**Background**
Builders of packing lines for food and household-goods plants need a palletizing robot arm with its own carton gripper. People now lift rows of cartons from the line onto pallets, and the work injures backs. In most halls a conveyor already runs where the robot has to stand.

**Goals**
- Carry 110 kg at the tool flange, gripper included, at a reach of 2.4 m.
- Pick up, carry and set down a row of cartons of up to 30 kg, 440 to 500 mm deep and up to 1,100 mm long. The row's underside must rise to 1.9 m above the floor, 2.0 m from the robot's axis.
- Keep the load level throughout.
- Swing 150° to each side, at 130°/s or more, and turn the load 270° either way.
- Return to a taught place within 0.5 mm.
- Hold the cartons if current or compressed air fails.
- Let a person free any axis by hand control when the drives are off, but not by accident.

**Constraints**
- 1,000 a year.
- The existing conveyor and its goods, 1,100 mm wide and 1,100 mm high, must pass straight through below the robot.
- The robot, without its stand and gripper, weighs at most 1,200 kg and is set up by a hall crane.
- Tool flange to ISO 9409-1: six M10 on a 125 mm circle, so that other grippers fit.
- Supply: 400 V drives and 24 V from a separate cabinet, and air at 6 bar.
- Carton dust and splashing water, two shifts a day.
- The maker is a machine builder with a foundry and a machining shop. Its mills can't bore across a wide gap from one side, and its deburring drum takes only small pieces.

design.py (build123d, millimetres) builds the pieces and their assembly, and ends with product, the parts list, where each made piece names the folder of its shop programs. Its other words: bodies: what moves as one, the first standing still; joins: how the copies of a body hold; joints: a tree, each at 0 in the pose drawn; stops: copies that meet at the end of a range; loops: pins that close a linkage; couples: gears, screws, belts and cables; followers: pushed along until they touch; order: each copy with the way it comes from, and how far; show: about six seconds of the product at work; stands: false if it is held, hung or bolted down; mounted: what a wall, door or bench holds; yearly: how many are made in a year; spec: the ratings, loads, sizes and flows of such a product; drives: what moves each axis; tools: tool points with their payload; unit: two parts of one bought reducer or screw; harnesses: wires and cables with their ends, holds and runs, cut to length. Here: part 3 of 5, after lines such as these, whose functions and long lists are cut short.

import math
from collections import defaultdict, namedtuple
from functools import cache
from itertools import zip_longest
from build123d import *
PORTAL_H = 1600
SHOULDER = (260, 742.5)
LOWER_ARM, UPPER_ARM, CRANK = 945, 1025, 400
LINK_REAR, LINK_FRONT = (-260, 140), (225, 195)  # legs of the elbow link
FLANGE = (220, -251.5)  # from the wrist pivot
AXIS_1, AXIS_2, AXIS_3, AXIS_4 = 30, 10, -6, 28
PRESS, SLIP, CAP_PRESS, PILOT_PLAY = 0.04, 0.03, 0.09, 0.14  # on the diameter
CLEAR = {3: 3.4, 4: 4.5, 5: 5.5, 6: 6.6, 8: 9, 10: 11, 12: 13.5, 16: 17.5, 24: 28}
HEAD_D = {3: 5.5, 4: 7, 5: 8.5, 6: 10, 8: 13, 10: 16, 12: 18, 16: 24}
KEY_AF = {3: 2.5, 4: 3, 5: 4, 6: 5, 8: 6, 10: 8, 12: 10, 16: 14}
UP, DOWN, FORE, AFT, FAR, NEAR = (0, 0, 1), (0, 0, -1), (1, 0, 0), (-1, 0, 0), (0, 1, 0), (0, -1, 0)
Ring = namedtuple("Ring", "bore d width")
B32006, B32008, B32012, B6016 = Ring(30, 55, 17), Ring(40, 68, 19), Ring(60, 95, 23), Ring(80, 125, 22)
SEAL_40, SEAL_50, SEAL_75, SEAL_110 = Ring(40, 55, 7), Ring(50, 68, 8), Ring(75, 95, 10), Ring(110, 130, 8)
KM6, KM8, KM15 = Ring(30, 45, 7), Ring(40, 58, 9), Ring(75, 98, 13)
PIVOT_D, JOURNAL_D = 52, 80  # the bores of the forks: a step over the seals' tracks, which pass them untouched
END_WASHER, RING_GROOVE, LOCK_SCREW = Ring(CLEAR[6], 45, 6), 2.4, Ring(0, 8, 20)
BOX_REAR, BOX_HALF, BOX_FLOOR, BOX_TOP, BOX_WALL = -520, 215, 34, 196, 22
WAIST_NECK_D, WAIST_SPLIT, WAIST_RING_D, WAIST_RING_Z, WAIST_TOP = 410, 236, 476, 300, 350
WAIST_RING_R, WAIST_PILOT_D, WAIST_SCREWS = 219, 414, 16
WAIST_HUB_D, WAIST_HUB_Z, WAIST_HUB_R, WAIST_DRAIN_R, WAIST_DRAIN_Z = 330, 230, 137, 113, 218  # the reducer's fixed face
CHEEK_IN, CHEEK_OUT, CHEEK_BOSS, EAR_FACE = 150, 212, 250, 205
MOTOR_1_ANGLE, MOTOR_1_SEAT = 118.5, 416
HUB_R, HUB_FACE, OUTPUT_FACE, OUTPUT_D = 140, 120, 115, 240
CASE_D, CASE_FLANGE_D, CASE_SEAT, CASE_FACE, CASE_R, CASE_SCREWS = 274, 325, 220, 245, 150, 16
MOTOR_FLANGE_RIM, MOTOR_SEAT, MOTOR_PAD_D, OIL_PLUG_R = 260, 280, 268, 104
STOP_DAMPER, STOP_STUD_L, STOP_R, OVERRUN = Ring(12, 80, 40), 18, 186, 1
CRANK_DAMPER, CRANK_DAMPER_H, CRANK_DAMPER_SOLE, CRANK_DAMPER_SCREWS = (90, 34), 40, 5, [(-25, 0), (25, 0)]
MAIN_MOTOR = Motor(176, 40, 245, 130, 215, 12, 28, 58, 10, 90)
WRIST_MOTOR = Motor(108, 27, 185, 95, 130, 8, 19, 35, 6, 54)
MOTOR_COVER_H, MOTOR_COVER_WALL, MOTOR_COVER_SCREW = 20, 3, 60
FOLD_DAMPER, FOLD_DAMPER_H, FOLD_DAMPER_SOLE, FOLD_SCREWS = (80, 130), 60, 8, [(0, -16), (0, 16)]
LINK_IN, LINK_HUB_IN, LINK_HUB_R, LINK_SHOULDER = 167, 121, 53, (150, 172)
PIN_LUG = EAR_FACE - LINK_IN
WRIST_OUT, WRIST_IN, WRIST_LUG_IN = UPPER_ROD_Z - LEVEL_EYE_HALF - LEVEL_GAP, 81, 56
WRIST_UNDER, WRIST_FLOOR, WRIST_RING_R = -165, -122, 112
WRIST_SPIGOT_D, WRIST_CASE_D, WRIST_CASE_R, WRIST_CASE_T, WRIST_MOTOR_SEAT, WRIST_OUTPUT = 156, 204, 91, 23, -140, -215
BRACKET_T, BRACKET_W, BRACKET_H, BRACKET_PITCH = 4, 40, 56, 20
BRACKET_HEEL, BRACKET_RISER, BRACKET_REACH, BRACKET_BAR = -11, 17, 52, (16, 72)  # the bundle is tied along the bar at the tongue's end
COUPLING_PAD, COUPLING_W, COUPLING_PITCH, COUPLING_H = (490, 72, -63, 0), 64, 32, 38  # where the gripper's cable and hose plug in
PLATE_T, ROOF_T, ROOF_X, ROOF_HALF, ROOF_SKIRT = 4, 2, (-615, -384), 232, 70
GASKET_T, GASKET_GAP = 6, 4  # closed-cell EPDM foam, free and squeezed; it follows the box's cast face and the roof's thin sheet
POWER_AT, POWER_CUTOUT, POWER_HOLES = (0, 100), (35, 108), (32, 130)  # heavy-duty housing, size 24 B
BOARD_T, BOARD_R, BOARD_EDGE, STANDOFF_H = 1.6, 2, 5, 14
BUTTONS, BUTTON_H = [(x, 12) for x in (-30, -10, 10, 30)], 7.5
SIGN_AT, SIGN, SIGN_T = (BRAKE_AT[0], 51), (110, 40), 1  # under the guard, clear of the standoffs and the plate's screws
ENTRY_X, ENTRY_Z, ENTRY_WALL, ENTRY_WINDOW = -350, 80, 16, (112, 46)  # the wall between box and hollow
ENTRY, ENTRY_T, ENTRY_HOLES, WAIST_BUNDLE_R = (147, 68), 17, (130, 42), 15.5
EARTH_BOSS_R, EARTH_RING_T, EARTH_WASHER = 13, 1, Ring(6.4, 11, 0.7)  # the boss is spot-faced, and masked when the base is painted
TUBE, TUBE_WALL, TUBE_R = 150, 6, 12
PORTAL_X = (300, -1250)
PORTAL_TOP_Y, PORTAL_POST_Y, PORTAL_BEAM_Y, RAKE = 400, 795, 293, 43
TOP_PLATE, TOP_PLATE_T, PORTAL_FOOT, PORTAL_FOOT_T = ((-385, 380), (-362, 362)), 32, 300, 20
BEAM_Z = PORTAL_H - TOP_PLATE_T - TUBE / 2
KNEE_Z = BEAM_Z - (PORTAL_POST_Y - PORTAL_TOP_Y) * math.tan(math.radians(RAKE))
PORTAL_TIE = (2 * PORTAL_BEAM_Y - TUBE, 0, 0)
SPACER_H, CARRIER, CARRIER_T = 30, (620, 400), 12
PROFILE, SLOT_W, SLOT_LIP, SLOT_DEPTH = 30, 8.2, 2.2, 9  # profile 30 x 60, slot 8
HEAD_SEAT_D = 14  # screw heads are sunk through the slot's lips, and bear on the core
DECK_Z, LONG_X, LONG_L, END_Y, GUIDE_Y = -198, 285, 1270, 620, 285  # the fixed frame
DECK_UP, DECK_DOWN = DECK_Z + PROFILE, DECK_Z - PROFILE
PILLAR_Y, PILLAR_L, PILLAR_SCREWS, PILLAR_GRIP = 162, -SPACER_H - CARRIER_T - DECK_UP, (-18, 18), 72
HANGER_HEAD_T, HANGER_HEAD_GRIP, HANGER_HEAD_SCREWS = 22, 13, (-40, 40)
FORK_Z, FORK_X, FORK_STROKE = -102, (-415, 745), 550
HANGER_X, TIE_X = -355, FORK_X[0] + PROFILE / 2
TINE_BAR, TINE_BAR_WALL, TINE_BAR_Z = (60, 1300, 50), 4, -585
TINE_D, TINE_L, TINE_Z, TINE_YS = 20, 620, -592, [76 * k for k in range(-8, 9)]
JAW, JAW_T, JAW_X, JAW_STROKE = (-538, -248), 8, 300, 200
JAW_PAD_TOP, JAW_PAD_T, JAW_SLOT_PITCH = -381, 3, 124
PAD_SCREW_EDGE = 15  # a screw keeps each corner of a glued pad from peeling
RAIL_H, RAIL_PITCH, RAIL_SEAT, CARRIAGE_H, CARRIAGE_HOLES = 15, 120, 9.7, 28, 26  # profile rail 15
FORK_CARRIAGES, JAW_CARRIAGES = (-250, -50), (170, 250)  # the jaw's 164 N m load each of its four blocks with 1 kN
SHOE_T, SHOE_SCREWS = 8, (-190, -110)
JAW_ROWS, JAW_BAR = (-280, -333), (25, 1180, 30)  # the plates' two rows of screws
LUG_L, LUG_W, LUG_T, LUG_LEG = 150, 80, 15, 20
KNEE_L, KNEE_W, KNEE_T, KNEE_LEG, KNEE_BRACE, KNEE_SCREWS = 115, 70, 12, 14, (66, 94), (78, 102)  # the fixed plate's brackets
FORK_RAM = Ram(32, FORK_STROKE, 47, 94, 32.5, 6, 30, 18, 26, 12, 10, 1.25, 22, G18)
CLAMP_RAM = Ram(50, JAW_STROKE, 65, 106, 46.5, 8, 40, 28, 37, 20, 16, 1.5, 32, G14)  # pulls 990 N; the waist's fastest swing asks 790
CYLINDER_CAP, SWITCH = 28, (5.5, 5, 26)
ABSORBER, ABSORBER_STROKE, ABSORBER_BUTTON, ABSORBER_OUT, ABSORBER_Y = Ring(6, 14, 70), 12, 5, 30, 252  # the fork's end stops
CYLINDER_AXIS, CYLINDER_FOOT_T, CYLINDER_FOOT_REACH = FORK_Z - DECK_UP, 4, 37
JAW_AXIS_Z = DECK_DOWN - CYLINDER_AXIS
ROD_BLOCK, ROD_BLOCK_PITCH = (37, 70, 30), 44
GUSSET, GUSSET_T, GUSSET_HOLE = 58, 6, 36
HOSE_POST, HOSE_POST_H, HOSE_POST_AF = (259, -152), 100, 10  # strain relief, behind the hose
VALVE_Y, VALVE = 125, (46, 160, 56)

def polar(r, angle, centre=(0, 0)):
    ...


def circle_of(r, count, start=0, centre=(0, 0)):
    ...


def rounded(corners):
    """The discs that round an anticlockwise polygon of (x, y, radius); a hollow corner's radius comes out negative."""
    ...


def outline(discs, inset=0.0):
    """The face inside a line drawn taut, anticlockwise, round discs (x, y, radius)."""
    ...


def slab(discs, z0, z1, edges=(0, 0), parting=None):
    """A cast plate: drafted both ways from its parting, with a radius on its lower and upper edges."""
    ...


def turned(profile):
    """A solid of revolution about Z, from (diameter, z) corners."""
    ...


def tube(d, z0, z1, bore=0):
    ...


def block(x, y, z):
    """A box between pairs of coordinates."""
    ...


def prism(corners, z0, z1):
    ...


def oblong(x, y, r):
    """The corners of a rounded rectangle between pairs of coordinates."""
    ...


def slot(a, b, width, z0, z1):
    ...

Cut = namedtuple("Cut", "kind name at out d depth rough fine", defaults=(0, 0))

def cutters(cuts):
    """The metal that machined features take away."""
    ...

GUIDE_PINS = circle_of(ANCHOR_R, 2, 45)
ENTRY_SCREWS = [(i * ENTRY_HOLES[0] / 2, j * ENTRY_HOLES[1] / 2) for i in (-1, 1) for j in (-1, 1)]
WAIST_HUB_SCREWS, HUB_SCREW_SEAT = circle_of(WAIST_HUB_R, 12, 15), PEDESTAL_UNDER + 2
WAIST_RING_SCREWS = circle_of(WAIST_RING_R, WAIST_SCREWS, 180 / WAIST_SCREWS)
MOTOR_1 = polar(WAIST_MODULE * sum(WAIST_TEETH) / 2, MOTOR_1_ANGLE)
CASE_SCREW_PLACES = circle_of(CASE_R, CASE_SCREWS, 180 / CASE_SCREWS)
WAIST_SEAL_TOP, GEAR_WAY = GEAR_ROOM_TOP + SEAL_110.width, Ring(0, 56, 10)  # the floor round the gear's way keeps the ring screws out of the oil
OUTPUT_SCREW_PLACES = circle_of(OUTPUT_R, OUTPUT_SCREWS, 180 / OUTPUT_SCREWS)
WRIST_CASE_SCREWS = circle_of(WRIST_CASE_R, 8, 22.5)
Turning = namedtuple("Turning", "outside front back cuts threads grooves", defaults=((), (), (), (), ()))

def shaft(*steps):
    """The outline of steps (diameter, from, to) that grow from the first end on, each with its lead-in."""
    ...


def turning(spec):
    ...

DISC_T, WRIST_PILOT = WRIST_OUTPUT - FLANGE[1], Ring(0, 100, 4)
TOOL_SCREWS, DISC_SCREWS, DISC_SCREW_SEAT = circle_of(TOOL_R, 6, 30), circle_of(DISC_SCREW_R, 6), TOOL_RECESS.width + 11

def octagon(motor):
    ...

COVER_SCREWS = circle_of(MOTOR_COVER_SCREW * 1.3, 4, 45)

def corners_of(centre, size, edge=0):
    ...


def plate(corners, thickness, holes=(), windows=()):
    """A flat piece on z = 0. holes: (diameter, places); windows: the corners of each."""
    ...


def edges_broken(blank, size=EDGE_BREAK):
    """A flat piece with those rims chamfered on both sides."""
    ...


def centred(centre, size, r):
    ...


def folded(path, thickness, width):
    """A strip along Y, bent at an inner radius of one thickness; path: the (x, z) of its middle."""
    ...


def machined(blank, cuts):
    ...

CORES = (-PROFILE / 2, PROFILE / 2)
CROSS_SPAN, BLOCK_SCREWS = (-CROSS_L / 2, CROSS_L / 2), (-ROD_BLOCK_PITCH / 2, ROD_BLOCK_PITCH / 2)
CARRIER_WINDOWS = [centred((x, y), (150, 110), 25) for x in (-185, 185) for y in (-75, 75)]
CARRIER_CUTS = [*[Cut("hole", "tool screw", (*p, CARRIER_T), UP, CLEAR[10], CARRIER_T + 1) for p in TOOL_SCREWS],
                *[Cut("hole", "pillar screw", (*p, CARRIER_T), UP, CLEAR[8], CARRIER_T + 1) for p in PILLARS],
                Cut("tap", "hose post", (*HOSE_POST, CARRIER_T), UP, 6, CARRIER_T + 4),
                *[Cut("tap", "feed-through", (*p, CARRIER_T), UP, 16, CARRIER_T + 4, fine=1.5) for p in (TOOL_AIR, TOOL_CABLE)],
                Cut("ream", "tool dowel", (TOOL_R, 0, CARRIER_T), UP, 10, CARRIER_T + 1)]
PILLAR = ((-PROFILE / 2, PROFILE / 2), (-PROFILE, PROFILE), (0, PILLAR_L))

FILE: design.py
PILLAR_CUTS = [Cut("tap", "plate screw", (0, 0, PILLAR_L), UP, 8, 24),
               *[Cut("hole", "beam screw", (0, y, 0), DOWN, CLEAR[8], PILLAR_GRIP + 1) for y in PILLAR_SCREWS],
               *[Cut("face", "screw seat", (0, y, PILLAR_GRIP), UP, HEAD_SEAT_D + 1, PILLAR_L - PILLAR_GRIP + 1) for y in PILLAR_SCREWS]]


def carrier_plate_blank():
    return plate(centred((0, 0), CARRIER, 20), CARRIER_T, windows=CARRIER_WINDOWS)


def make_carrier_plate():
    return machined(edges_broken(carrier_plate_blank()), CARRIER_CUTS)


def make_pillar():
    return machined(block(*PILLAR), PILLAR_CUTS)


def carriage_screws(x):
    return corners_of((x, 0), (CARRIAGE_HOLES, CARRIAGE_HOLES))


LUG_TOP, JAW_LEG_END = DECK_DOWN - CARRIAGE_H, JAW_ROWS[1] - JAW_BAR[2] / 2
KNEE_YS = (BLOCK_SCREWS[1] - END_Y, -GUIDE_Y, GUIDE_Y, END_Y - BLOCK_SCREWS[1])
BACK_PLATE_SCREWS = [(y + s, z) for y in KNEE_YS for s in BLOCK_SCREWS for z in JAW_ROWS]
UPPER_LUG_SCREWS, LOWER_LUG_SCREWS = ([(y + s, z) for y in (-GUIDE_Y, GUIDE_Y) for s in BLOCK_SCREWS] for z in JAW_ROWS)
RAM_SCREWS = [(y, JAW_AXIS_Z) for y in BLOCK_SCREWS]
PAD_SCREWS = corners_of((0, (JAW[0] + JAW_PAD_TOP) / 2), (LONG_L, JAW_PAD_TOP - JAW[0]), PAD_SCREW_EDGE)
JAW_CUTS = [Cut("tap", "pad screw", (*p, JAW_T), UP, 4, JAW_T + 3) for p in PAD_SCREWS]
JAW_BAR_SCREWS = [(side * y, JAW_ROWS[1]) for side in (-1, 1) for y in (22, 140, 440, 570)]
JAW_BAR_SPANS = ((0, JAW_BAR[0]), (-JAW_BAR[1] / 2, JAW_BAR[1] / 2), (JAW_LEG_END, JAW_LEG_END + JAW_BAR[2]))
JAW_BAR_CUTS = [*[Cut("hole", "lug screw", (0, *p), AFT, CLEAR[8], JAW_BAR[0] + 1) for p in LOWER_LUG_SCREWS],
                *[Cut("tap", "plate screw", (0, *p), AFT, 8, JAW_BAR[0] + 3) for p in JAW_BAR_SCREWS]]
LUG_CUTS = [*[Cut("hole", "carriage screw", (*p, LUG_TOP), UP, CLEAR[4], LUG_T + 1) for x in JAW_CARRIAGES for p in carriage_screws(x)],
            *[Cut("tap", "plate screw", (JAW_X, y, z), FORE, 8, LUG_LEG + 3) for y in BLOCK_SCREWS for z in JAW_ROWS]]
# Three rows of holes, so that one bracket fits under the middle beams and under either end beam
KNEE_CUTS = [*[Cut("hole", "beam screw", (x, y, 0), UP, CLEAR[8], KNEE_T + 1) for x in KNEE_SCREWS for y in (0, *BLOCK_SCREWS)],
             *[Cut("tap", "plate screw", (0, y, z - DECK_DOWN), AFT, 8, KNEE_LEG + 3) for y in BLOCK_SCREWS for z in JAW_ROWS]]


def jaw_plate(screw_places):
    """Drawn flat: X along the row of cartons, Y up."""
    with BuildPart() as jaw:
        add(plate(oblong((-LONG_L / 2, LONG_L / 2), JAW, 8), JAW_T, [(CLEAR[8], screw_places), (46, [(565, -495), (-565, -372)])],
                  [centred((side * y, -292), (width, 46), 10) for side in (-1, 1) for y, width in ((85, 90), (190, 90), (375, 90), (500, 110))]))
        add([slot((560 - k * JAW_SLOT_PITCH, -372), (436 - k * JAW_SLOT_PITCH, -497), 42, 0, JAW_T) for k in range(9)], mode=Mode.SUBTRACT)
    return jaw.part


def clamp_plate_blank():
    return jaw_plate(UPPER_LUG_SCREWS + LOWER_LUG_SCREWS + RAM_SCREWS + JAW_BAR_SCREWS)


def back_plate_blank():
    return jaw_plate(BACK_PLATE_SCREWS)


def make_clamp_plate():
    return machined(edges_broken(clamp_plate_blank()), JAW_CUTS)


def make_back_plate():
    return machined(edges_broken(back_plate_blank()), JAW_CUTS)


def make_jaw_bar():
    return machined(block(*JAW_BAR_SPANS), JAW_BAR_CUTS)


def lug_section():
    heel, sole, tail = JAW_X - LUG_LEG, LUG_TOP - LUG_T, JAW_X - LUG_L
    return outline(rounded([(tail, LUG_TOP, 1), (tail, sole, 1), (heel, sole, 10), (heel, JAW_LEG_END, 3), (JAW_X, JAW_LEG_END, 1), (JAW_X, LUG_TOP, 1)]))


def knee_section():
    """An angle with a brace; the plate lies on x = 0, the beam on y = 0."""
    (reach, drop), end = KNEE_BRACE, JAW_LEG_END - DECK_DOWN
    with BuildSketch() as section:
        add(outline(rounded([(0, 0, 1), (0, end, 1), (KNEE_LEG, end, 3), (KNEE_LEG, -drop, 6), (reach, -KNEE_T, 4), (KNEE_L, -KNEE_T, 1), (KNEE_L, 0, 1)])))
        add(outline(rounded([(KNEE_LEG, -KNEE_T, 5), (KNEE_LEG, 13 - drop, 4), (reach - 8, -KNEE_T, 4)])), mode=Mode.SUBTRACT)
    return section.face()


def angle_piece(section, width, cuts):
    """A length of extruded angle, along Y."""
    with BuildPart() as piece:
        with BuildSketch(Plane.XZ):
            add(section)
        extrude(amount=width / 2, both=True)
        add(cutters(cuts), mode=Mode.SUBTRACT)
    return piece.part


def make_clamp_lug():
    return angle_piece(lug_section(), LUG_W, LUG_CUTS)


def make_jaw_bracket():
    return angle_piece(knee_section(), KNEE_W, KNEE_CUTS)


def make_clamp_pad():
    return plate(oblong((-LONG_L / 2, LONG_L / 2), (JAW[0], JAW_PAD_TOP), 8), JAW_PAD_T, [(CLEAR[4], PAD_SCREWS)])


TINE_BAR_FACE = HANGER_X - TINE_BAR[0] / 2

TINE_BAR_SCREWS = [p for y in (-GUIDE_Y, GUIDE_Y) for p in ((CORES[0], y), (CORES[1], y), (CORES[0], y - PROFILE / 2 - GUSSET_HOLE))]
TINE_BAR_CUTS = [
    *[Cut("hole", "tine", (TINE_BAR[0] / 2, y, TINE_Z - TINE_BAR_Z), FORE, TINE_D + 0.1, TINE_BAR_WALL + 1) for y in TINE_YS],
    *[Cut("hole", "tine screw", (-TINE_BAR[0] / 2, y, TINE_Z - TINE_BAR_Z), AFT, CLEAR[10], TINE_BAR_WALL + 1) for y in TINE_YS],
    *[Cut("hole", "hanger screw", (*p, TINE_BAR[2] / 2), UP, CLEAR[8], TINE_BAR_WALL + 1) for p in TINE_BAR_SCREWS],
    *[Cut("hole", "way for the screw", (*p, -TINE_BAR[2] / 2), DOWN, 15, TINE_BAR_WALL + 1) for p in TINE_BAR_SCREWS]]
TINE_CUTS, TINE_BEVEL = [Cut("tap", "screw", (0, 0, 0), AFT, 10, 25)], 45


def make_tine_bar():
    with BuildPart() as bar:
        Box(*TINE_BAR)
        Box(TINE_BAR[0] - 2 * TINE_BAR_WALL, TINE_BAR[1], TINE_BAR[2] - 2 * TINE_BAR_WALL, mode=Mode.SUBTRACT)
        add(cutters(TINE_BAR_CUTS), mode=Mode.SUBTRACT)
    return bar.part


def make_tine():
    with BuildPart() as tine:
        with BuildSketch(Plane.YZ):
            Circle(TINE_D / 2)
        extrude(amount=TINE_L + TINE_D)
        split(bisect_by=Plane((TINE_L, 0, 0), z_dir=(1, 0, math.tan(math.radians(TINE_BEVEL)))), keep=Keep.BOTTOM)
        add(cutters(TINE_CUTS), mode=Mode.SUBTRACT)
    return tine.part


# Blocks sawn from flat bar, as spans of x, y and z
SHOE = ((FORK_CARRIAGES[0] - 25, FORK_CARRIAGES[1] + 25), (-20, 20), (0, SHOE_T))
SHOE_CUTS = [*[Cut("hole", "carriage screw", (*p, 0), DOWN, CLEAR[4], SHOE_T + 0.5) for x in FORK_CARRIAGES for p in carriage_screws(x)],
             *[Cut("pocket", "counterbore", (*p, 0), DOWN, 8, 4.5, CLEAR[4]) for x in FORK_CARRIAGES for p in carriage_screws(x)],
             *[Cut("hole", "beam screw", (x, 0, 0), DOWN, CLEAR[8], SHOE_T + 0.5) for x in SHOE_SCREWS]]
HANGER_HEAD = ((HANGER_HEAD_SCREWS[0] - 12, HANGER_HEAD_SCREWS[1] + 12), (-PROFILE / 2, PROFILE / 2), (0, HANGER_HEAD_T))
HANGER_HEAD_CUTS = [*[Cut("hole", "screw", (x, 0, HANGER_HEAD_T), UP, CLEAR[8], HANGER_HEAD_T + 0.5) for x in CORES + HANGER_HEAD_SCREWS],
                    *[Cut("face", "screw seat", (x, 0, HANGER_HEAD_GRIP), UP, HEAD_SEAT_D, HANGER_HEAD_T - HANGER_HEAD_GRIP + 1) for x in CORES]]
BLOCK = ((0, ROD_BLOCK[0]), (-ROD_BLOCK[1] / 2, ROD_BLOCK[1] / 2), (-ROD_BLOCK[2] / 2, ROD_BLOCK[2] / 2))
ABSORBER_Z, HOLDER_SCREWS = FORK_Z + CORES[0], (20, 46)
HOLDER = ((-PROFILE / 2, PROFILE / 2), (-12, 58), (0, 72))
HOLDER_CUTS = [Cut("tap", "shock absorber", (PROFILE / 2, 0, ABSORBER_Z - DECK_UP), FORE, ABSORBER.d, PROFILE + 4, fine=1.5),
               *[Cut("hole", "screw", (0, y, HOLDER[2][1]), UP, CLEAR[8], HOLDER[2][1] + 1) for y in HOLDER_SCREWS]]
DOG = ((-PROFILE, PROFILE), (-PROFILE / 2, PROFILE / 2), (0, 32))
DOG_CUTS = [Cut("hole", "screw", (x, 0, DOG[2][1]), UP, CLEAR[8], DOG[2][1] + 1) for x in CORES]


def block_cuts(ram):
    return [Cut("tap", "piston rod", (0, 0, 0), AFT, ram.thread, ram.thread_l + 3, fine=ram.pitch), *[Cut("tap", "screw", (ROD_BLOCK[0], y, 0), FORE, 8, 24) for y in BLOCK_SCREWS]]


def make_carriage_shoe():
    return machined(block(*SHOE), SHOE_CUTS)


def make_hanger_head():
    return machined(block(*HANGER_HEAD), HANGER_HEAD_CUTS)


def make_rod_block():
    return machined(block(*BLOCK), block_cuts(FORK_RAM))


def make_clamp_block():
    return machined(block(*BLOCK), block_cuts(CLAMP_RAM))


def make_absorber_holder():
    return machined(block(*HOLDER), HOLDER_CUTS)


def make_stop_dog():
    return machined(block(*DOG), DOG_CUTS)


CYLINDER_FOOT_EDGE, CYLINDER_FOOT_END, CYLINDER_FOOT_TOP = 12, CYLINDER_FOOT_REACH + 13, CYLINDER_AXIS - 4


def foot_screws(ram):
    return [(side * ram.holes / 2, CYLINDER_AXIS - ram.holes / 2) for side in (-1, 1)]


def cylinder_foot(ram):
    """The cylinder's end face lies at x = 0, and the sole runs in under the cylinder."""
    mid = CYLINDER_FOOT_T / 2
    with BuildPart() as foot:
        add(folded([(CYLINDER_FOOT_END, mid), (-mid, mid), (-mid, CYLINDER_FOOT_TOP)], CYLINDER_FOOT_T, ram.holes + 2 * CYLINDER_FOOT_EDGE))
        with Locations(*[(CYLINDER_FOOT_REACH, y) for y in CORES]):
            Hole(CLEAR[8] / 2)
        with BuildSketch(Plane.YZ):
            with Locations((0, CYLINDER_AXIS)):
                Circle(ram.collar / 2 + 0.3)
            with Locations(*foot_screws(ram)):
                Circle(CLEAR[ram.screw] / 2)
        extrude(amount=-CYLINDER_FOOT_T, mode=Mode.SUBTRACT)
    return foot.part


def make_cylinder_foot():
    return cylinder_foot(FORK_RAM)


def make_clamp_foot():
    return cylinder_foot(CLAMP_RAM)


# ================================================================ bought parts
def hexagon(across, z0, z1):
    with BuildPart() as bar:
        with BuildSketch(Plane.XY.offset(z0)):
            RegularPolygon(across / 2, 6, major_radius=False)
        extrude(amount=z1 - z0)
    return bar.part


def joined(solids, hollows=()):
    with BuildPart() as unit:
        add(solids)
        if hollows:
            add(hollows, mode=Mode.SUBTRACT)
    return unit.part


def pins(d, places, z0, z1):
    return [Pos(*p) * tube(d, z0, z1) for p in places]


def make_cap_screw(d, length):
    return joined(turned([(0, -length), (d - 1.2, -length), (d, 0.6 - length), (d, 0), (HEAD_D[d], 0), (HEAD_D[d], 0.9 * d), (HEAD_D[d] - 0.2 * d, d), (0, d)]),
                  [hexagon(KEY_AF[d], 0.45 * d, d)])


def make_button_screw(d, length):
    with BuildPart() as screw:
        add(turned([(0, -length), (d - 1, -length), (d, 0.5 - length), (d, 0), (1.9 * d, 0), (1.9 * d, 0.55 * d), (0, 0.55 * d)]))
        fillet(screw.faces().sort_by(Axis.Z)[-1].edges(), 0.47 * d)
        add(hexagon(KEY_AF[d] - 0.5, 0.2 * d, d), mode=Mode.SUBTRACT)
    return screw.part


def make_countersunk_screw(d, length):
    return joined(turned([(0, -length), (d - 1.2, -length), (d, 0.6 - length), (d, -0.62 * d), (2.24 * d, 0), (0, 0)]), [hexagon(KEY_AF[d] - 1, -0.4 * d, 0)])


def make_end_washer():
    bore_d, d, width = END_WASHER
    return turned([(bore_d, 0), (d, 0), (d, width - 1), (d - 2, width), (bore_d + 6.9, width), (bore_d, width - 3.45)])


def make_anchor_bolt():
    return joined([hexagon(36, 0, 15), tube(24, -80, 0)])


def make_nut(d, across, height):
    return joined(hexagon(across, 0, height), [tube(d, 0, height)])


def make_earth_washer():
    bore_d, d, thickness = EARTH_WASHER
    return joined(tube(d, 0, thickness, bore_d), [Rot(0, 0, 30 * k) * block((d / 2 - 1.2, d), (-0.4, 0.4), (0, thickness)) for k in range(12)])


def make_lock_nut(size):
    return joined(tube(size.d, 0, size.width, size.bore), [Rot(0, 0, a) * block((size.d / 2 - 2.5, size.d), (-3, 3), (0, size.width)) for a in (0, 90, 180, 270)])


def make_dowel(d, length):
    return turning(Turning(shaft((d, 0, length))))


def make_o_ring(bore_d, cord=3):
    with BuildPart() as ring:
        Torus((bore_d + cord) / 2, cord / 2)
    return ring.part


def ring_groove(bore_d, z, way):
    """The face groove of an O-ring with a cord of 3, which it squeezes by a fifth."""
    return tube(bore_d + 7, *sorted((z, z + way * RING_GROOVE)), bore_d - 1)


def raceway(size, z):
    return size.d - 0.42 * (size.d - size.bore) + 0.48 * z


def make_bearing_cup(size):
    """The outer ring of a taper roller bearing, its back on z = 0."""
    width = 0.76 * size.width
    return turned([(raceway(size, 0), 0), (size.d - 1.5, 0), (size.d, 0.75), (size.d, width), (raceway(size, width), width)])


def make_bearing_cone(size):
    """The inner ring with its rollers as one band, its back at the bearing's width."""
    rib, low, high = size.bore + 0.36 * (size.d - size.bore), 0.1 * size.width, 0.8 * size.width
    return turned([(size.bore, 0), (rib - 4, 0), (rib - 4, low), (raceway(size, low) - 0.08, low), (raceway(size, high) - 0.08, high), (rib, high + 1),
                   (rib, size.width), (size.bore + 2, size.width), (size.bore, size.width - 1)])


def make_support_outer():
    return joined(tube(B6016.d, 0, B6016.width, 111), [Pos(0, 0, B6016.width / 2) * make_o_ring(88.9, 13.6)])


def make_support_inner():
    return joined([tube(94, 0, B6016.width, B6016.bore), Pos(0, 0, B6016.width / 2) * make_o_ring(89, 13.5)])


def make_shaft_seal(size):
    return turned([(size.d, 0), (size.d, size.width), (size.bore + 3, size.width), (size.bore, 2.5), (size.bore, 1.5), (size.bore + 4, 1.5),
                   (size.bore + 6, size.width - 2), (size.d - 4, size.width - 2), (size.d - 4, 0)])


def make_oil_plug():
    return joined([tube(12, -12, 0), tube(17, 0, 3)], [hexagon(6, -4, 3)])


def make_drain_plug():
    return joined([tube(12, -10, 2), hexagon(13, 2, 10)])


def make_lock_screw():
    _, d, length = LOCK_SCREW
    return joined(turned([(0, -length), (5, -length), (d, 1.5 - length), (d, 0), (0, 0)]), [hexagon(4, -5, 0)])


def make_stop_damper():
    stud, d, height = STOP_DAMPER
    return joined([turned([(0, 0), (d, 0), (d, height - 14), (d - 10, height), (0, height)]), tube(stud, -STOP_STUD_L, 0)])


def make_elbow_cap():
    """It is stretched over the far ring nut."""
    return turned([(KM15.d - 1, 0), (KM15.d + 6, 0), (KM15.d + 6, 17), (KM15.d + 2, 19), (0, 19), (0, 16), (KM15.d - 1, 16)])


def make_crank_damper():
    return joined(slab(rounded(centred((0, 0), CRANK_DAMPER, 5)), 0, CRANK_DAMPER_H, (0, 2), 0),
                  pins(CLEAR[6], CRANK_DAMPER_SCREWS, 0, CRANK_DAMPER_SOLE) + pins(11, CRANK_DAMPER_SCREWS, CRANK_DAMPER_SOLE, CRANK_DAMPER_H))


def make_arm_damper():
    return joined(slab(rounded(centred((0, 0), FOLD_DAMPER, 6)), 0, FOLD_DAMPER_H, (0, 3), 0),
                  pins(CLEAR[10], FOLD_SCREWS, 0, FOLD_DAMPER_SOLE) + pins(20, FOLD_SCREWS, FOLD_DAMPER_SOLE, FOLD_DAMPER_H))


# A servo motor stands on its flange at z = 0
Bays = namedtuple("Bays", "flange front stator rear brake resolver")


def motor_bays(motor):
    """Where the parts of a motor lie along it."""
    at = lambda *shares: tuple(round(motor.length * s) for s in shares)
    return Bays(1.5 * motor.screw, at(0.02, 0.09), at(0.14, 0.6), at(0.64, 0.7), at(0.73, 0.87), at(0.9, 0.98))


def motor_sockets(motor):
    """The mouths of the power and the resolver socket, and the way they face."""
    if motor is WRIST_MOTOR:
        return [(26, y, motor.length + 16) for y in (18, -18)], UP
    return [(x, -motor.square / 2 - 12, motor.length - 24) for x in (17, -17)], NEAR


def make_motor_housing(motor):
    bays, room = motor_bays(motor), motor.square - 22
    mouths, out = motor_sockets(motor)
    half = motor.square / 2
    with BuildPart() as housing:
        add(prism(oblong((-half, half), (-half, half), motor.screw), 0, bays.flange))
        add(prism(octagon(motor), bays.flange, motor.length))
        for z in (bays.stator[0], bays.stator[1], bays.brake[1] - 12):  # joints between the end shields and the stator's shell
            with BuildSketch(Plane.XY.offset(z)):
                Rectangle(2 * motor.square, 2 * motor.square)
                add(outline(rounded(octagon(motor)), 1), mode=Mode.SUBTRACT)
            extrude(amount=1.5, mode=Mode.SUBTRACT)
        add(tube(motor.pilot - SLIP, -4, 0))
        if motor is WRIST_MOTOR:
            add(slab(rounded(octagon(motor)), motor.length, motor.length + 4, parting=motor.length))
        else:
            add(pins(5, COVER_SCREWS, motor.length - 13, motor.length), mode=Mode.SUBTRACT)
        add([Plane(mouth, z_dir=out) * tube(d, -13, 0) for mouth, d in zip(mouths, (26, 20))])
        add([tube(motor.shaft + 8, -4, motor.length - 1), tube(2 * motor.shaft + 6, *bays.front), tube(room, *bays.stator), tube(2 * motor.shaft + 6, *bays.rear),
             tube(room - 20, *bays.brake), tube(motor.rotor - 10, *bays.resolver), ring_groove(motor.pilot + 2, 0, 1),
             *pins(CLEAR[motor.screw], circle_of(motor.circle / 2, 4, 45), 0, bays.flange)], mode=Mode.SUBTRACT)
    return housing.part


def make_motor_stator(motor):
    (z0, z1), room = motor_bays(motor).stator, motor.square - 22
    return joined(tube(room, z0, z1, motor.rotor + 1.5), [Rot(0, 0, 30 * k) * block((0, room * 0.42), (-1.5, 1.5), (z0, z1)) for k in range(12)])


def make_motor_brake(motor):
    return tube(motor.square - 42, *motor_bays(motor).brake, motor.shaft + 2.4)


def make_motor_resolver(motor):
    return tube(motor.rotor - 10, *motor_bays(motor).resolver, motor.shaft + 3)


SHAFT_THREAD_L, GEAR_SCREW_SEAT = 20, 5  # from the end of a motor's shaft


KEYS = {28: (8, 3), 19: (6, 2.5)}  # DIN 6885, by the shaft: width, and height above the shaft


def shaft_key(motor, z0, z1, play=0.0):
    width, height = KEYS[motor.shaft]
    return block((0, motor.shaft / 2 + height + play), (-width / 2, width / 2), (z0, z1))


def make_motor_rotor(motor):
    """Shaft with its key, its magnets and its two ball bearings."""
    bays = motor_bays(motor)
    return joined([tube(motor.shaft, -motor.shaft_l, -10), tube(motor.shaft + 2, -10, bays.resolver[1]), shaft_key(motor, 3 - motor.shaft_l, -13),
                   tube(motor.rotor, bays.stator[0] + 8, bays.stator[1] - 8), *[tube(2 * motor.shaft + 5.9, z0 + 0.05, z1 - 0.05) for z0, z1 in (bays.front, bays.rear)]],
                  [tube(motor.end_screw, -motor.shaft_l, SHAFT_THREAD_L - motor.shaft_l)])


def make_input_gear(motor, module, teeth, span):
    """A reducer's input gear: a keyed sleeve that a screw holds against the motor shaft's shoulder, with teeth over span."""
    d, floor = module * (teeth + 2), -motor.shaft_l - GEAR_SCREW_SEAT
    with BuildPart() as gear:
        with BuildSketch(Plane.XY.offset(span[0])):
            Polygon(*[polar(d / 2 - depth * module, (k + share) * 360 / teeth) for k in range(teeth)
                      for depth, share in ((2.25, -0.33), (1, -0.25), (0, -0.09), (0, 0.09), (1, 0.25), (2.25, 0.33))], align=None)
        extrude(amount=span[1] - span[0])
        add([tube(d, span[1], -10), tube(d - 6 * module, floor, -10)])
        add([tube(motor.shaft + 0.01, -motor.shaft_l - 1, 0), shaft_key(motor, 2 - motor.shaft_l, 0, 0.3), tube(CLEAR[motor.end_screw], floor, 0),
             tube(HEAD_D[motor.end_screw] + 1, floor - 30, floor)], mode=Mode.SUBTRACT)
    return gear.part


WAIST_O_RING, DRAIN_O_RING, GEAR_WELL, CENTRE_GEAR, CENTRE_GEAR_Z = WAIST_PILOT_D + 1, 12, 340, Ring(290, 308, 22), 358


def make_waist_carrier():
    rim, d, low, high = CENTRE_GEAR.bore, CENTRE_GEAR.d, CENTRE_GEAR_Z, CENTRE_GEAR_Z + CENTRE_GEAR.width
    return joined(turned([(100, WAIST_HUB_Z), (WAIST_HUB_D - 2 * SLIP, WAIST_HUB_Z), (WAIST_HUB_D - 2 * SLIP, 262), (364, 262), (364, 328), (WAIST_HUB_D, 328),
                          (WAIST_HUB_D, GEAR_WELL), (226, GEAR_WELL), (226, 244), (SEAL_110.bore, 244), (SEAL_110.bore, low + 7), (rim, low + 7), (rim, low), (d, low),
                          (d, high), (rim, high), (rim, high - 7), (SEAL_110.bore, high - 7),
                          (SEAL_110.bore, WAIST_SEAL_TOP - 3), (SEAL_110.bore - 2, WAIST_SEAL_TOP - 1), (100, WAIST_SEAL_TOP - 1)]),
                  [*pins(16, WAIST_HUB_SCREWS, WAIST_HUB_Z, WAIST_HUB_Z + 30), *pins(8, [(WAIST_DRAIN_R, 0)], WAIST_HUB_Z, GEAR_WELL),
                   Pos(WAIST_DRAIN_R, 0) * ring_groove(DRAIN_O_RING, WAIST_HUB_Z, 1)])


def make_waist_case():
    return joined(turned([(330.2, WAIST_SPLIT), (WAIST_NECK_D - 16, WAIST_SPLIT), (WAIST_NECK_D, WAIST_SPLIT + 20), (WAIST_NECK_D, WAIST_RING_Z), (WAIST_RING_D - 6, WAIST_RING_Z),
                          (WAIST_RING_D, WAIST_RING_Z + 3), (WAIST_RING_D, WAIST_TOP - 4), (WAIST_RING_D - 8, WAIST_TOP), (WAIST_PILOT_D - SLIP, WAIST_TOP),
                          (WAIST_PILOT_D - SLIP, WAIST_TOP + 6), (WAIST_PILOT_D - 10, WAIST_TOP + 6), (WAIST_PILOT_D - 10, GEAR_WELL), (330.2, GEAR_WELL),
                          (330.2, 328.05), (364.1, 328.05), (364.1, 261.95), (330.2, 261.95)]),
                  [*pins(CLEAR[12], WAIST_RING_SCREWS, WAIST_RING_Z, WAIST_TOP), ring_groove(WAIST_O_RING, WAIST_TOP, -1)])


OUTPUT_SCREW_SEAT, CASE_O_RING = 221, 252
OUTPUT_O_RINGS = (150, 215)  # inside and outside the output screws, whose heads lie in the oil


def make_shoulder_case():
    return joined(turned([(230.2, CHEEK_IN), (CASE_D - 2, CHEEK_IN), (CASE_D - SLIP, CHEEK_IN + 1), (CASE_D - SLIP, CASE_SEAT), (CASE_FLANGE_D - 1, CASE_SEAT),
                          (CASE_FLANGE_D - 1, CASE_FACE), (230.2, CASE_FACE), (230.2, 215.05), (250.1, 215.05), (250.1, 164.95), (230.2, 164.95)]),
                  [*pins(CLEAR[12], CASE_SCREW_PLACES, CASE_SEAT, CASE_FACE), ring_groove(CASE_O_RING, CASE_FACE, -1)])


def make_shoulder_carrier():
    return joined(turned([(0, OUTPUT_FACE), (OUTPUT_D - 0.06, OUTPUT_FACE), (OUTPUT_D - 0.06, CHEEK_IN - 1), (230, CHEEK_IN - 1), (230, 165), (250, 165), (250, 215),
                          (230, 215), (230, 238), (43, 238), (43, 192), (0, 192)]),
                  [*pins(CLEAR[16], OUTPUT_SCREW_PLACES, OUTPUT_FACE, OUTPUT_SCREW_SEAT), *pins(26, OUTPUT_SCREW_PLACES, OUTPUT_SCREW_SEAT, CASE_FACE),
                   *[ring_groove(d, OUTPUT_FACE, 1) for d in OUTPUT_O_RINGS]])


WRIST_MOTOR_SCREWS = circle_of(WRIST_MOTOR.circle / 2, 4, 45)
WRIST_PILOT_END, WRIST_FILLER = WRIST_OUTPUT - WRIST_PILOT.width, (65, 0)  # filler beside the motor, drain in the middle of the output


def make_wrist_case():
    under = WRIST_UNDER - WRIST_CASE_T
    return joined(turned([(130.2, -211), (164, -211), (168, under - 10), (WRIST_CASE_D - 4, under - 10), (WRIST_CASE_D, under - 8), (WRIST_CASE_D, WRIST_UNDER),
                          (WRIST_SPIGOT_D - 0.05, WRIST_UNDER), (WRIST_SPIGOT_D - 0.05, WRIST_MOTOR_SEAT), (WRIST_MOTOR.pilot, WRIST_MOTOR_SEAT), (WRIST_MOTOR.pilot, -161),
                          (130.2, -161), (130.2, -171.95), (146.1, -171.95), (146.1, -200.05), (130.2, -200.05)]),
                  [*pins(CLEAR[8], WRIST_CASE_SCREWS, under, WRIST_UNDER), *pins(14.5, WRIST_CASE_SCREWS, under - 12, under),
                   *pins(8, WRIST_MOTOR_SCREWS, WRIST_MOTOR_SEAT - 16, WRIST_MOTOR_SEAT), *pins(12, [WRIST_FILLER], WRIST_UNDER, WRIST_MOTOR_SEAT)])


def make_wrist_carrier():
    return joined(turned([(0, WRIST_PILOT_END), (WRIST_PILOT.d - SLIP, WRIST_PILOT_END), (WRIST_PILOT.d - SLIP, WRIST_OUTPUT + 1), (130, WRIST_OUTPUT + 1), (130, -200),
                          (146, -200), (146, -172), (130, -172), (130, -165), (31, -165), (31, -193), (0, -193)]),
                  [*pins(10, DISC_SCREWS, WRIST_PILOT_END, WRIST_PILOT_END + 20), tube(12, WRIST_PILOT_END, WRIST_UNDER)])


# Sockets stand on the connector plate's outer face at z = 0
def make_power_socket():
    return joined([prism(centred((0, 0), (43, 140), 4), 0, 4), prism(centred((0, 0), (43, 116), 5), 4, 29), prism(centred((0, 0), (34, 106), 3), -14, 0)],
                  [prism(centred((0, 0), (35, 108), 3), 18, 29), *pins(CLEAR[4], corners_of((0, 0), POWER_HOLES), 0, 4),
                   *pins(3, [(x, 8 * k - 44) for x in (-7, 7) for k in range(12)], 8, 18)])


def make_round_socket():
    return joined([hexagon(25, 0, 4), tube(23, 4, 22), tube(20, -14, 0)], [tube(18, 10, 22)])


AIR_BULKHEAD, FEED_THROUGH = (-18, 14), (-24, 16)  # their two mouths


def make_air_bulkhead():
    return joined([hexagon(19, 0, 6), tube(14, 6, AIR_BULKHEAD[1]), tube(16, AIR_BULKHEAD[0], 0)], [tube(6, *AIR_BULKHEAD)])


def make_hose_post():
    return joined([hexagon(HOSE_POST_AF, 0, HOSE_POST_H), tube(6, -10, 0)], [])


def make_feed_through():
    return joined([hexagon(19, 0, 4), tube(12, *FEED_THROUGH), tube(16, -13, 0)])


def make_cable_entry():
    return joined(prism(centred((0, 0), ENTRY, 6), 0, ENTRY_T), [tube(2 * WAIST_BUNDLE_R, 0, ENTRY_T), *pins(CLEAR[5], ENTRY_SCREWS, 0, ENTRY_T)])


def make_button_boot():
    tip = BUTTON_H + 0.2 - STANDOFF_H
    return turned([(0, tip), (4, tip), (4, -PLATE_T - 1), (11.5, -PLATE_T - 1), (11.5, -PLATE_T), (10, -PLATE_T), (10, 0), (14, 0), (13, 2), (8, 4), (0, 4)])


def make_release_sign():
    return plate(centred(SIGN_AT, SIGN, 4), SIGN_T)


def make_battery():
    return joined([prism(centred((0, 0), (68, 38), 5), 0, 36), prism(oblong((-30, 30), (-36, 0), 5), 0, 3)], pins(CLEAR[6], [(-20, -28), (20, -28)], 0, 3))


def slot_nut_bar(span, d, holes):
    """A nut for a profile's slot: it bears under the lips at z = 0."""
    side = [(3.9, 1.2), (3.9, 0), (6.75, 0), (6.75, -4), (4.35, -6.4)]
    with BuildPart() as nut:
        with BuildSketch(Plane.YZ.offset(span[0])):
            Polygon(*[(-y, z) for y, z in side], *reversed(side), align=None)
        extrude(amount=span[1] - span[0])
        add(pins(d, [(x, 0) for x in holes], -7, 2), mode=Mode.SUBTRACT)
    return nut.part


def rail_holes(rail):
    return [20 + RAIL_PITCH * k for k in range(rail[1] // RAIL_PITCH + 1)]


def rail_section(span, play=0.0):
    side = [(7.5 + play, 0), (7.5 + play, 6.75), (5.5 + play, 8.7), (5.5 + play, 10.2), (7.5 + play, 12), (7.5 + play, RAIL_H + play)]
    with BuildPart() as bar:
        with BuildSketch(Plane.YZ.offset(span[0])):
            Polygon(*side, *[(-y, z) for y, z in reversed(side)], align=None)
        extrude(amount=span[1] - span[0])
    return bar.part


def make_rail(rail):
    holes = [(x, 0) for x in rail_holes(rail)]
    return joined(rail_section((0, rail[1])), pins(CLEAR[4], holes, 0, RAIL_H) + pins(7.5, holes, RAIL_SEAT, RAIL_H))


def make_carriage():
    return joined([block((-19.7, 19.7), (-17, 17), (4.3, CARRIAGE_H)), block((-30.7, 30.7), (-16.5, 16.5), (4.3, CARRIAGE_H - 1.2))],
                  [rail_section((-31, 31), 0.08), *pins(4, carriage_screws(0), CARRIAGE_H - 6, CARRIAGE_H)])


def cylinder_ports(ram):
    return [(0, ram.square / 2, z) for z in (-CYLINDER_CAP / 2, CYLINDER_CAP / 2 - ram.dead - ram.stroke)]


def cylinder_screws(ram):
    return corners_of((0, 0), (ram.holes, ram.holes))


SENSOR_SLOT = 5  # its floor, under the caps' faces


def make_cylinder_barrel(ram):
    """The front face lies on z = 0, the rod points up, and the ports face +y."""
    rear, cap, air_way = -ram.dead - ram.stroke, CYLINDER_CAP, [(0, ram.bore / 2 - 1)]
    with BuildPart() as barrel:
        add([prism(centred((0, 0), (ram.square, ram.square), 5), *span) for span in ((-cap, 0), (rear, rear + cap))])
        with BuildSketch(Plane.XY.offset(-cap)):
            RectangleRounded(ram.square - 3, ram.square - 3, 6)
            with PolarLocations(ram.square / 2, 4):
                Rectangle(2 * SENSOR_SLOT, SWITCH[1], mode=Mode.SUBTRACT)
        extrude(amount=rear + 2 * cap)
        add([tube(ram.collar, 0, ram.collar_l), tube(ram.collar, rear - 4, rear)])
        add([tube(ram.bore, rear + cap, -cap), tube(ram.rod + 0.1, -cap, ram.collar_l), *pins(ram.screw, cylinder_screws(ram), -16, 0),
             *pins(ram.screw, cylinder_screws(ram), rear, rear + 16), *[Plane(p, z_dir=FAR) * tube(ram.port[0], -8, 0) for p in cylinder_ports(ram)],
             *pins(3, air_way, -cap - 1, -12), *pins(3, air_way, rear + 12, rear + cap + 1)], mode=Mode.SUBTRACT)
    return barrel.part


def make_cylinder_rod(ram):
    piston = CYLINDER_CAP - ram.dead - ram.stroke
    return joined([tube(ram.bore - 0.1, piston, -CYLINDER_CAP - ram.stroke), tube(ram.rod, piston, ram.nose), tube(ram.thread, ram.nose, ram.nose + ram.thread_l)])


def make_push_in_fitting(ram):
    return joined([tube(ram.port[0], -6, 0), hexagon(math.ceil(ram.port[0]) + 3, 0, 12), tube(11, 12, 17)], [tube(4, -6, 17)])


def make_cylinder_switch():
    """It stands on the floor of a sensor slot, which runs along X."""
    height, width, length = SWITCH
    return block((-length / 2, length / 2), (-width / 2, width / 2), (0, height))


ABSORBER_PISTON = (-36, -28)


def make_absorber_body():
    """Its nose lies on z = 0."""
    return joined(tube(ABSORBER.d, -ABSORBER.width, 0), [tube(ABSORBER.bore + 0.1, ABSORBER_PISTON[0], 0), tube(10, ABSORBER_PISTON[0], ABSORBER_PISTON[1] + ABSORBER_STROKE)])


def make_absorber_plunger():
    """Drawn pushed in, its button on the body's nose."""
    return joined([tube(9.9, *ABSORBER_PISTON), tube(ABSORBER.bore, ABSORBER_PISTON[1], 0), tube(12, 0, ABSORBER_BUTTON)])


def make_tube_plug():
    outside, inside = TINE_BAR[::2], [size - 2 * TINE_BAR_WALL + CAP_PRESS for size in TINE_BAR[::2]]
    return joined([prism(centred((0, 0), outside, 2), 0, 3), prism(centred((0, 0), inside, 3), -14, 0)], [prism(centred((0, 0), [size - 5 for size in inside], 2), -14, 0)])


def make_gusset():
    """A die-cast corner bracket: its faces lie on z = 0 and x = 0."""
    with BuildPart() as gusset:
        with BuildSketch(Plane.XZ):
            Polygon((0, 0), (GUSSET, 0), (GUSSET, GUSSET_T), (GUSSET_T, GUSSET), (0, GUSSET), align=None)
        extrude(amount=14, both=True)
        add([block((GUSSET_T, GUSSET), (-11, 11), (GUSSET_T, GUSSET)), *pins(CLEAR[8], [(GUSSET_HOLE, 0)], 0, GUSSET_T),
             Plane((0, 0, GUSSET_HOLE), z_dir=FORE) * tube(CLEAR[8], 0, GUSSET_T)], mode=Mode.SUBTRACT)
    return gusset.part


VALVE_SCREWS = [(y, CORES[1]) for y in (-VALVE[1] / 2 - 11, VALVE[1] / 2 + 11)]
VALVE_PORTS = {"fork_a": (-60, 1), "fork_b": (-30, 1), "air": (20, 1), "bus": (58, 1), "clamp_a": (-55, -1), "clamp_b": (-25, -1)}
VALVE_PORT_X, VALVE_PORT_Z = -30, VALVE[2] / 2 + 8
VALVE_INPUTS, VALVE_INPUT_X = [(-5, 1), (39, 1), (20, -1), (50, -1)], -16  # fork drawn back, fork under the row, clamp shut, clamp released


def make_valve_terminal():
    """Its back lies on x = 0."""
    depth, length, height = VALVE
    with BuildPart() as valves:
        add(block((-depth + 8, 0), (-length / 2, length / 2), (-height / 2, height / 2)))
        add([block((-depth, -8), (y, y + 30), (3 - height / 2, height / 2 - 3)) for y in (-74, -40, 4, 44)])
        add(block((-GUSSET_T, 0), (-length / 2 - 22, length / 2 + 22), (2, height / 2)))
        add([Pos(VALVE_PORT_X, y) * tube(14, *sorted((0, side * VALVE_PORT_Z))) for y, side in VALVE_PORTS.values()])
        add([Pos(VALVE_INPUT_X, y) * tube(8, *sorted((0, side * VALVE_PORT_Z))) for y, side in VALVE_INPUTS])
        add(Plane((-depth, VALVE_PORTS["air"][0], 0), z_dir=AFT) * tube(24, 0, 10))  # pressure switch, behind the inlet's non-return valve
        add([Plane((0, y, z), z_dir=AFT) * tube(CLEAR[8], 0, GUSSET_T) for y, z in VALVE_SCREWS], mode=Mode.SUBTRACT)
    return valves.part


def make_nut_bar(rail):
    holes = rail_holes(rail)
    return slot_nut_bar((holes[0] - 6, holes[-1] + 6), 4, holes)


# ================================================================ where each copy sits, and the order of assembly
PLACES, BODIES, JOINS, ORDER = defaultdict(list), defaultdict(list), [], []
FLIP = Rot(180, 0, 0)


def at(frame, point, out=UP, x=None):
    return frame * Plane(point, x_dir=x, z_dir=out).location


def spot(frame, point=(0, 0, 0)):
    return [round(v, 3) for v in (frame * Pos(*point)).position]


def way(frame, vector=UP):
    return [round(v, 5) for v in (frame * Pos(*vector)).position - frame.position]


def copy_of(piece, body, place):
    PLACES[piece].append(place)
    BODIES[body].append(name := f"{piece}-{len(PLACES[piece])}")
    return name


def step(steps, copies, frame=None, travel=0, side=UP):
    steps.append({"put": copies, "from": way(frame, side), "travel": travel} if travel else {"put": copies})


def fit(steps, piece, body, place, travel=0, side=UP, **joins):
    """One copy, which comes in along its own side; joins: press=copy, weld=[copies] and so on."""
    step(steps, [name := copy_of(piece, body, place)], place, travel, side)
    JOINS.extend([name, other, how] for how, others in joins.items() for other in ([others] if isinstance(others, str) else others))
    return name


def fit_all(steps, piece, body, places, travel, side=UP):
    step(steps, names := [copy_of(piece, body, place) for place in places], places[0], travel, side)
    return names


def screws(steps, d, length, body, frame, points, out=UP):
    return fit_all(steps, f"Screw M{d}x{length}", body, [at(frame, p, out) for p in points], length + 2 * d)


def fit_from_outside(steps, piece, body, places, travel):
    """Copies round the waist that are brought in from the side, under what stands over them."""
    for place in places:
        outward = Vector(place.position.X, place.position.Y).normalized() * 400
        steps.append({"put": [copy_of(piece, body, place)], "path": [way(place, (0, 0, travel)), [round(v, 3) for v in outward]]})


def level(points, z):
    return [(*p, z) for p in points]


def group(name):
    ORDER.append({"group": name, "steps": (steps := [])})
    return steps


def flat(point, angle=0, z=0):
    """A link's place in the arm's plane."""
    return Plane.XZ.location * Pos(*point, z) * Rot(0, 0, angle)


def moved(point, by):
    return point[0] + by[0], point[1] + by[1]


FLOOR, FRAME = Rot(0, 0, -AXIS_1), Pos(0, 0, PORTAL_H)
BASE = FRAME * FLOOR
AT_SHOULDER = moved(SHOULDER, (0, PORTAL_H))
AT_ELBOW = polar(LOWER_ARM, 90 - AXIS_2, AT_SHOULDER)
AT_WRIST = polar(UPPER_ARM, -AXIS_3, AT_ELBOW)
AT_CRANK, AT_TAIL = polar(CRANK, 180 - AXIS_3, AT_SHOULDER), polar(CRANK, 180 - AXIS_3, AT_ELBOW)
LOWER, UPPER, WRIST = flat(AT_SHOULDER, 90 - AXIS_2), flat(AT_ELBOW, -AXIS_3), flat(AT_WRIST)
FOOT_PIN, REAR_PIN = flat(moved(AT_SHOULDER, LINK_REAR), z=EAR_FACE), flat(moved(AT_ELBOW, LINK_REAR), z=EAR_FACE)
FRONT_PIN, WRIST_PIN = flat(moved(AT_ELBOW, LINK_FRONT), z=LINK_IN) * FLIP, flat(moved(AT_WRIST, LINK_FRONT), z=WRIST_OUT)
HAND = Pos(AT_WRIST[0] + FLANGE[0], 0, AT_WRIST[1])
TOOL = HAND * Pos(0, 0, FLANGE[1]) * Rot(0, 0, AXIS_4)
PANEL = at(BASE, (BOX_REAR - GASKET_GAP, 0, 0), AFT, NEAR)
CABLE_ENTRY = at(BASE, (ENTRY_X, 0, ENTRY_Z), AFT, NEAR)
CHEEKS = {2: flat(AT_SHOULDER) * Rot(0, 180, 0), 3: flat(AT_SHOULDER)}

MOTORS = {1: FRAME * Pos(*MOTOR_1, MOTOR_1_SEAT) * Rot(0, 0, 90), 2: CHEEKS[2] * Pos(0, 0, MOTOR_SEAT), 3: CHEEKS[3] * Pos(0, 0, MOTOR_SEAT),
          4: HAND * Pos(0, 0, WRIST_MOTOR_SEAT)}
BEARING_NAMES = {B32006: "32006", B32008: "32008", B32012: "32012"}


def bracket_place(frame, pad, out):
    return at(frame, pad[:3], out, (*polar(1, pad[3]), 0))


COUPLINGS = {piece: at(bracket_place(UPPER, COUPLING_PAD, DOWN), (BRACKET_RISER + BRACKET_T, side * COUPLING_PITCH / 2, COUPLING_H), FORE)
             for piece, side in (("Feed-through", -1), ("Air bulkhead", 1))}


def fit_bracket(steps, body, frame, pad, out, travel=30, side=UP, piece="Cable bracket"):
    place = bracket_place(frame, pad, out)
    fit(steps, piece, body, place, travel, side)
    screws(steps, 6, 12, body, place, [(0, side * BRACKET_PITCH / 2, BRACKET_T) for side in (-1, 1)])


def fit_bearings(steps, size, frame, backs, housing, body, shaft_body, spacer=None):
    """Two opposed taper roller bearings against a housing's shoulder; gives their cones."""
    cones = []
    for place in (frame * Pos(0, 0, backs[0]) * FLIP, frame * Pos(0, 0, backs[1])):
        cup, cone = (copy_of(f"Bearing {ring} {BEARING_NAMES[size]}", on, place) for ring, on in (("cup", body), ("cone", shaft_body)))
        step(steps, [cup, cone], place, 45)
        JOINS.append([cup, housing, "press"])
        if spacer and not cones:
            fit(steps, spacer, shaft_body, frame, 80)
        cones.append(cone)
    return cones


def fit_seal(steps, size, face, housing, body):
    fit(steps, f"Shaft seal {size.bore}", body, face * Pos(0, 0, -size.width), 20, press=housing)


def fit_sealed_eye(steps, size, seal, frame, shoulder, half, housing, body, shaft_body, spacer=None):
    cones = fit_bearings(steps, size, frame, (-shoulder, shoulder), housing, body, shaft_body, spacer)
    for side in (frame * FLIP, frame):
        fit_seal(steps, seal, side * Pos(0, 0, half), housing, body)
    return cones


def fit_pivot(kind, body, frame, fork, casting, cuts):
    fit(ORDER, f"{kind} shaft", body, frame, 2 * fork, DOWN, press=f"{casting}-1")
    x, _, z = next(cut.at for cut in cuts if cut.name == "lock screw")
    fit(ORDER, "Lock screw", body, at(PLACES[casting][0], (x, (PIVOT_D + PRESS) / 2 + LOCK_SCREW.width, z), FAR), 40)
    fit(ORDER, f"{kind} sleeve", body, frame, fork)
    screws(ORDER, 12, 30, body, frame, [(0, 0, fork - 8)])


def fit_pin(steps, body, place, housing, lug=PIN_LUG, screw=16):
    pin, back = fit(steps, "Levelling pin", body, place, 45, press=housing), place * Pos(0, 0, -lug) * FLIP
    fit(steps, "End washer", body, back, 10)
    fit(steps, f"Countersunk screw M6x{screw}", body, back * Pos(0, 0, END_WASHER.width), screw + 6)
    return pin


def fit_motor(axis, body, gear):
    kind, motor, place, rotor = ("Wrist", WRIST_MOTOR, MOTORS[axis], f"rotor {axis}") if axis == 4 else ("Main", MAIN_MOTOR, MOTORS[axis], f"rotor {axis}")
    steps = group(f"motor {axis}")
    unit = [copy_of(f"{kind} motor {part}", body, place) for part in ("housing", "stator", "brake", "resolver")] + [copy_of(f"{kind} motor rotor", rotor, place)]
    step(steps, unit)
    fit(steps, gear, rotor, place, 60, DOWN)
    screws(steps, motor.end_screw, motor.end_screw + 10, rotor, place, [(0, 0, -motor.shaft_l - GEAR_SCREW_SEAT)], DOWN)
    fit(steps, f"{kind} motor O-ring", body, place * Pos(0, 0, RING_GROOVE / 2), 100, DOWN)
    if motor is MAIN_MOTOR:
        fit(steps, "Motor cover", body, place * Pos(0, 0, motor.length), 20)
        screws(steps, 5, 30, body, place, level(COVER_SCREWS, motor.length + MOTOR_COVER_H))
    step(ORDER, [f"@motor {axis}"], place, 110 if axis != 4 else 60)
    screws(ORDER, motor.screw, 35 if motor is MAIN_MOTOR else 25, body, place, level(circle_of(motor.circle / 2, 4, 45), motor_bays(motor).flange))


def build_portal():
    heads = []
    for x in PORTAL_X:
        legs = []
        for side in (-1, 1):  # the frame's inside lies toward each tube's -y
            foot = fit(ORDER, "Portal foot", "base", at(FLOOR, (x, side * PORTAL_POST_Y, 0)), 50)
            post = fit(ORDER, "Portal post", "base", at(FLOOR, (x, side * PORTAL_POST_Y, PORTAL_FOOT_T), (-side, 0, 0), UP), 50, FORE, weld=foot)
            inward, up = polar(1, RAKE)
            legs.append(fit(ORDER, "Portal leg", "base", at(FLOOR, (x, side * PORTAL_POST_Y, KNEE_Z), (-side, 0, 0), (0, -side * inward, up)), 50, FORE, weld=post))
        heads.append(fit(ORDER, "Portal head", "base", at(FLOOR, (x, -PORTAL_TOP_Y, BEAM_Z), FORE, FAR), 200, FAR, weld=legs))
    beams = [fit(ORDER, "Portal beam", "base", at(FLOOR, (PORTAL_X[1] + TUBE / 2, y, BEAM_Z), NEAR, FORE), 200, FAR, weld=heads) for y in (-PORTAL_BEAM_Y, PORTAL_BEAM_Y)]
    tie = fit(ORDER, "Portal tie", "base", at(FLOOR, (-PORTAL_X[0], -PORTAL_TIE[0] / 2, BEAM_Z), FORE, FAR), 200, FAR, weld=beams)
    top = fit(ORDER, "Portal plate", "base", BASE * Pos(0, 0, -TOP_PLATE_T), 50, weld=[heads[0], tie, *beams])
    for p in GUIDE_PINS:
        fit(ORDER, "Guide pin", "base", at(BASE, (*p, 2 - TOP_PLATE_T)), 40, press=top)
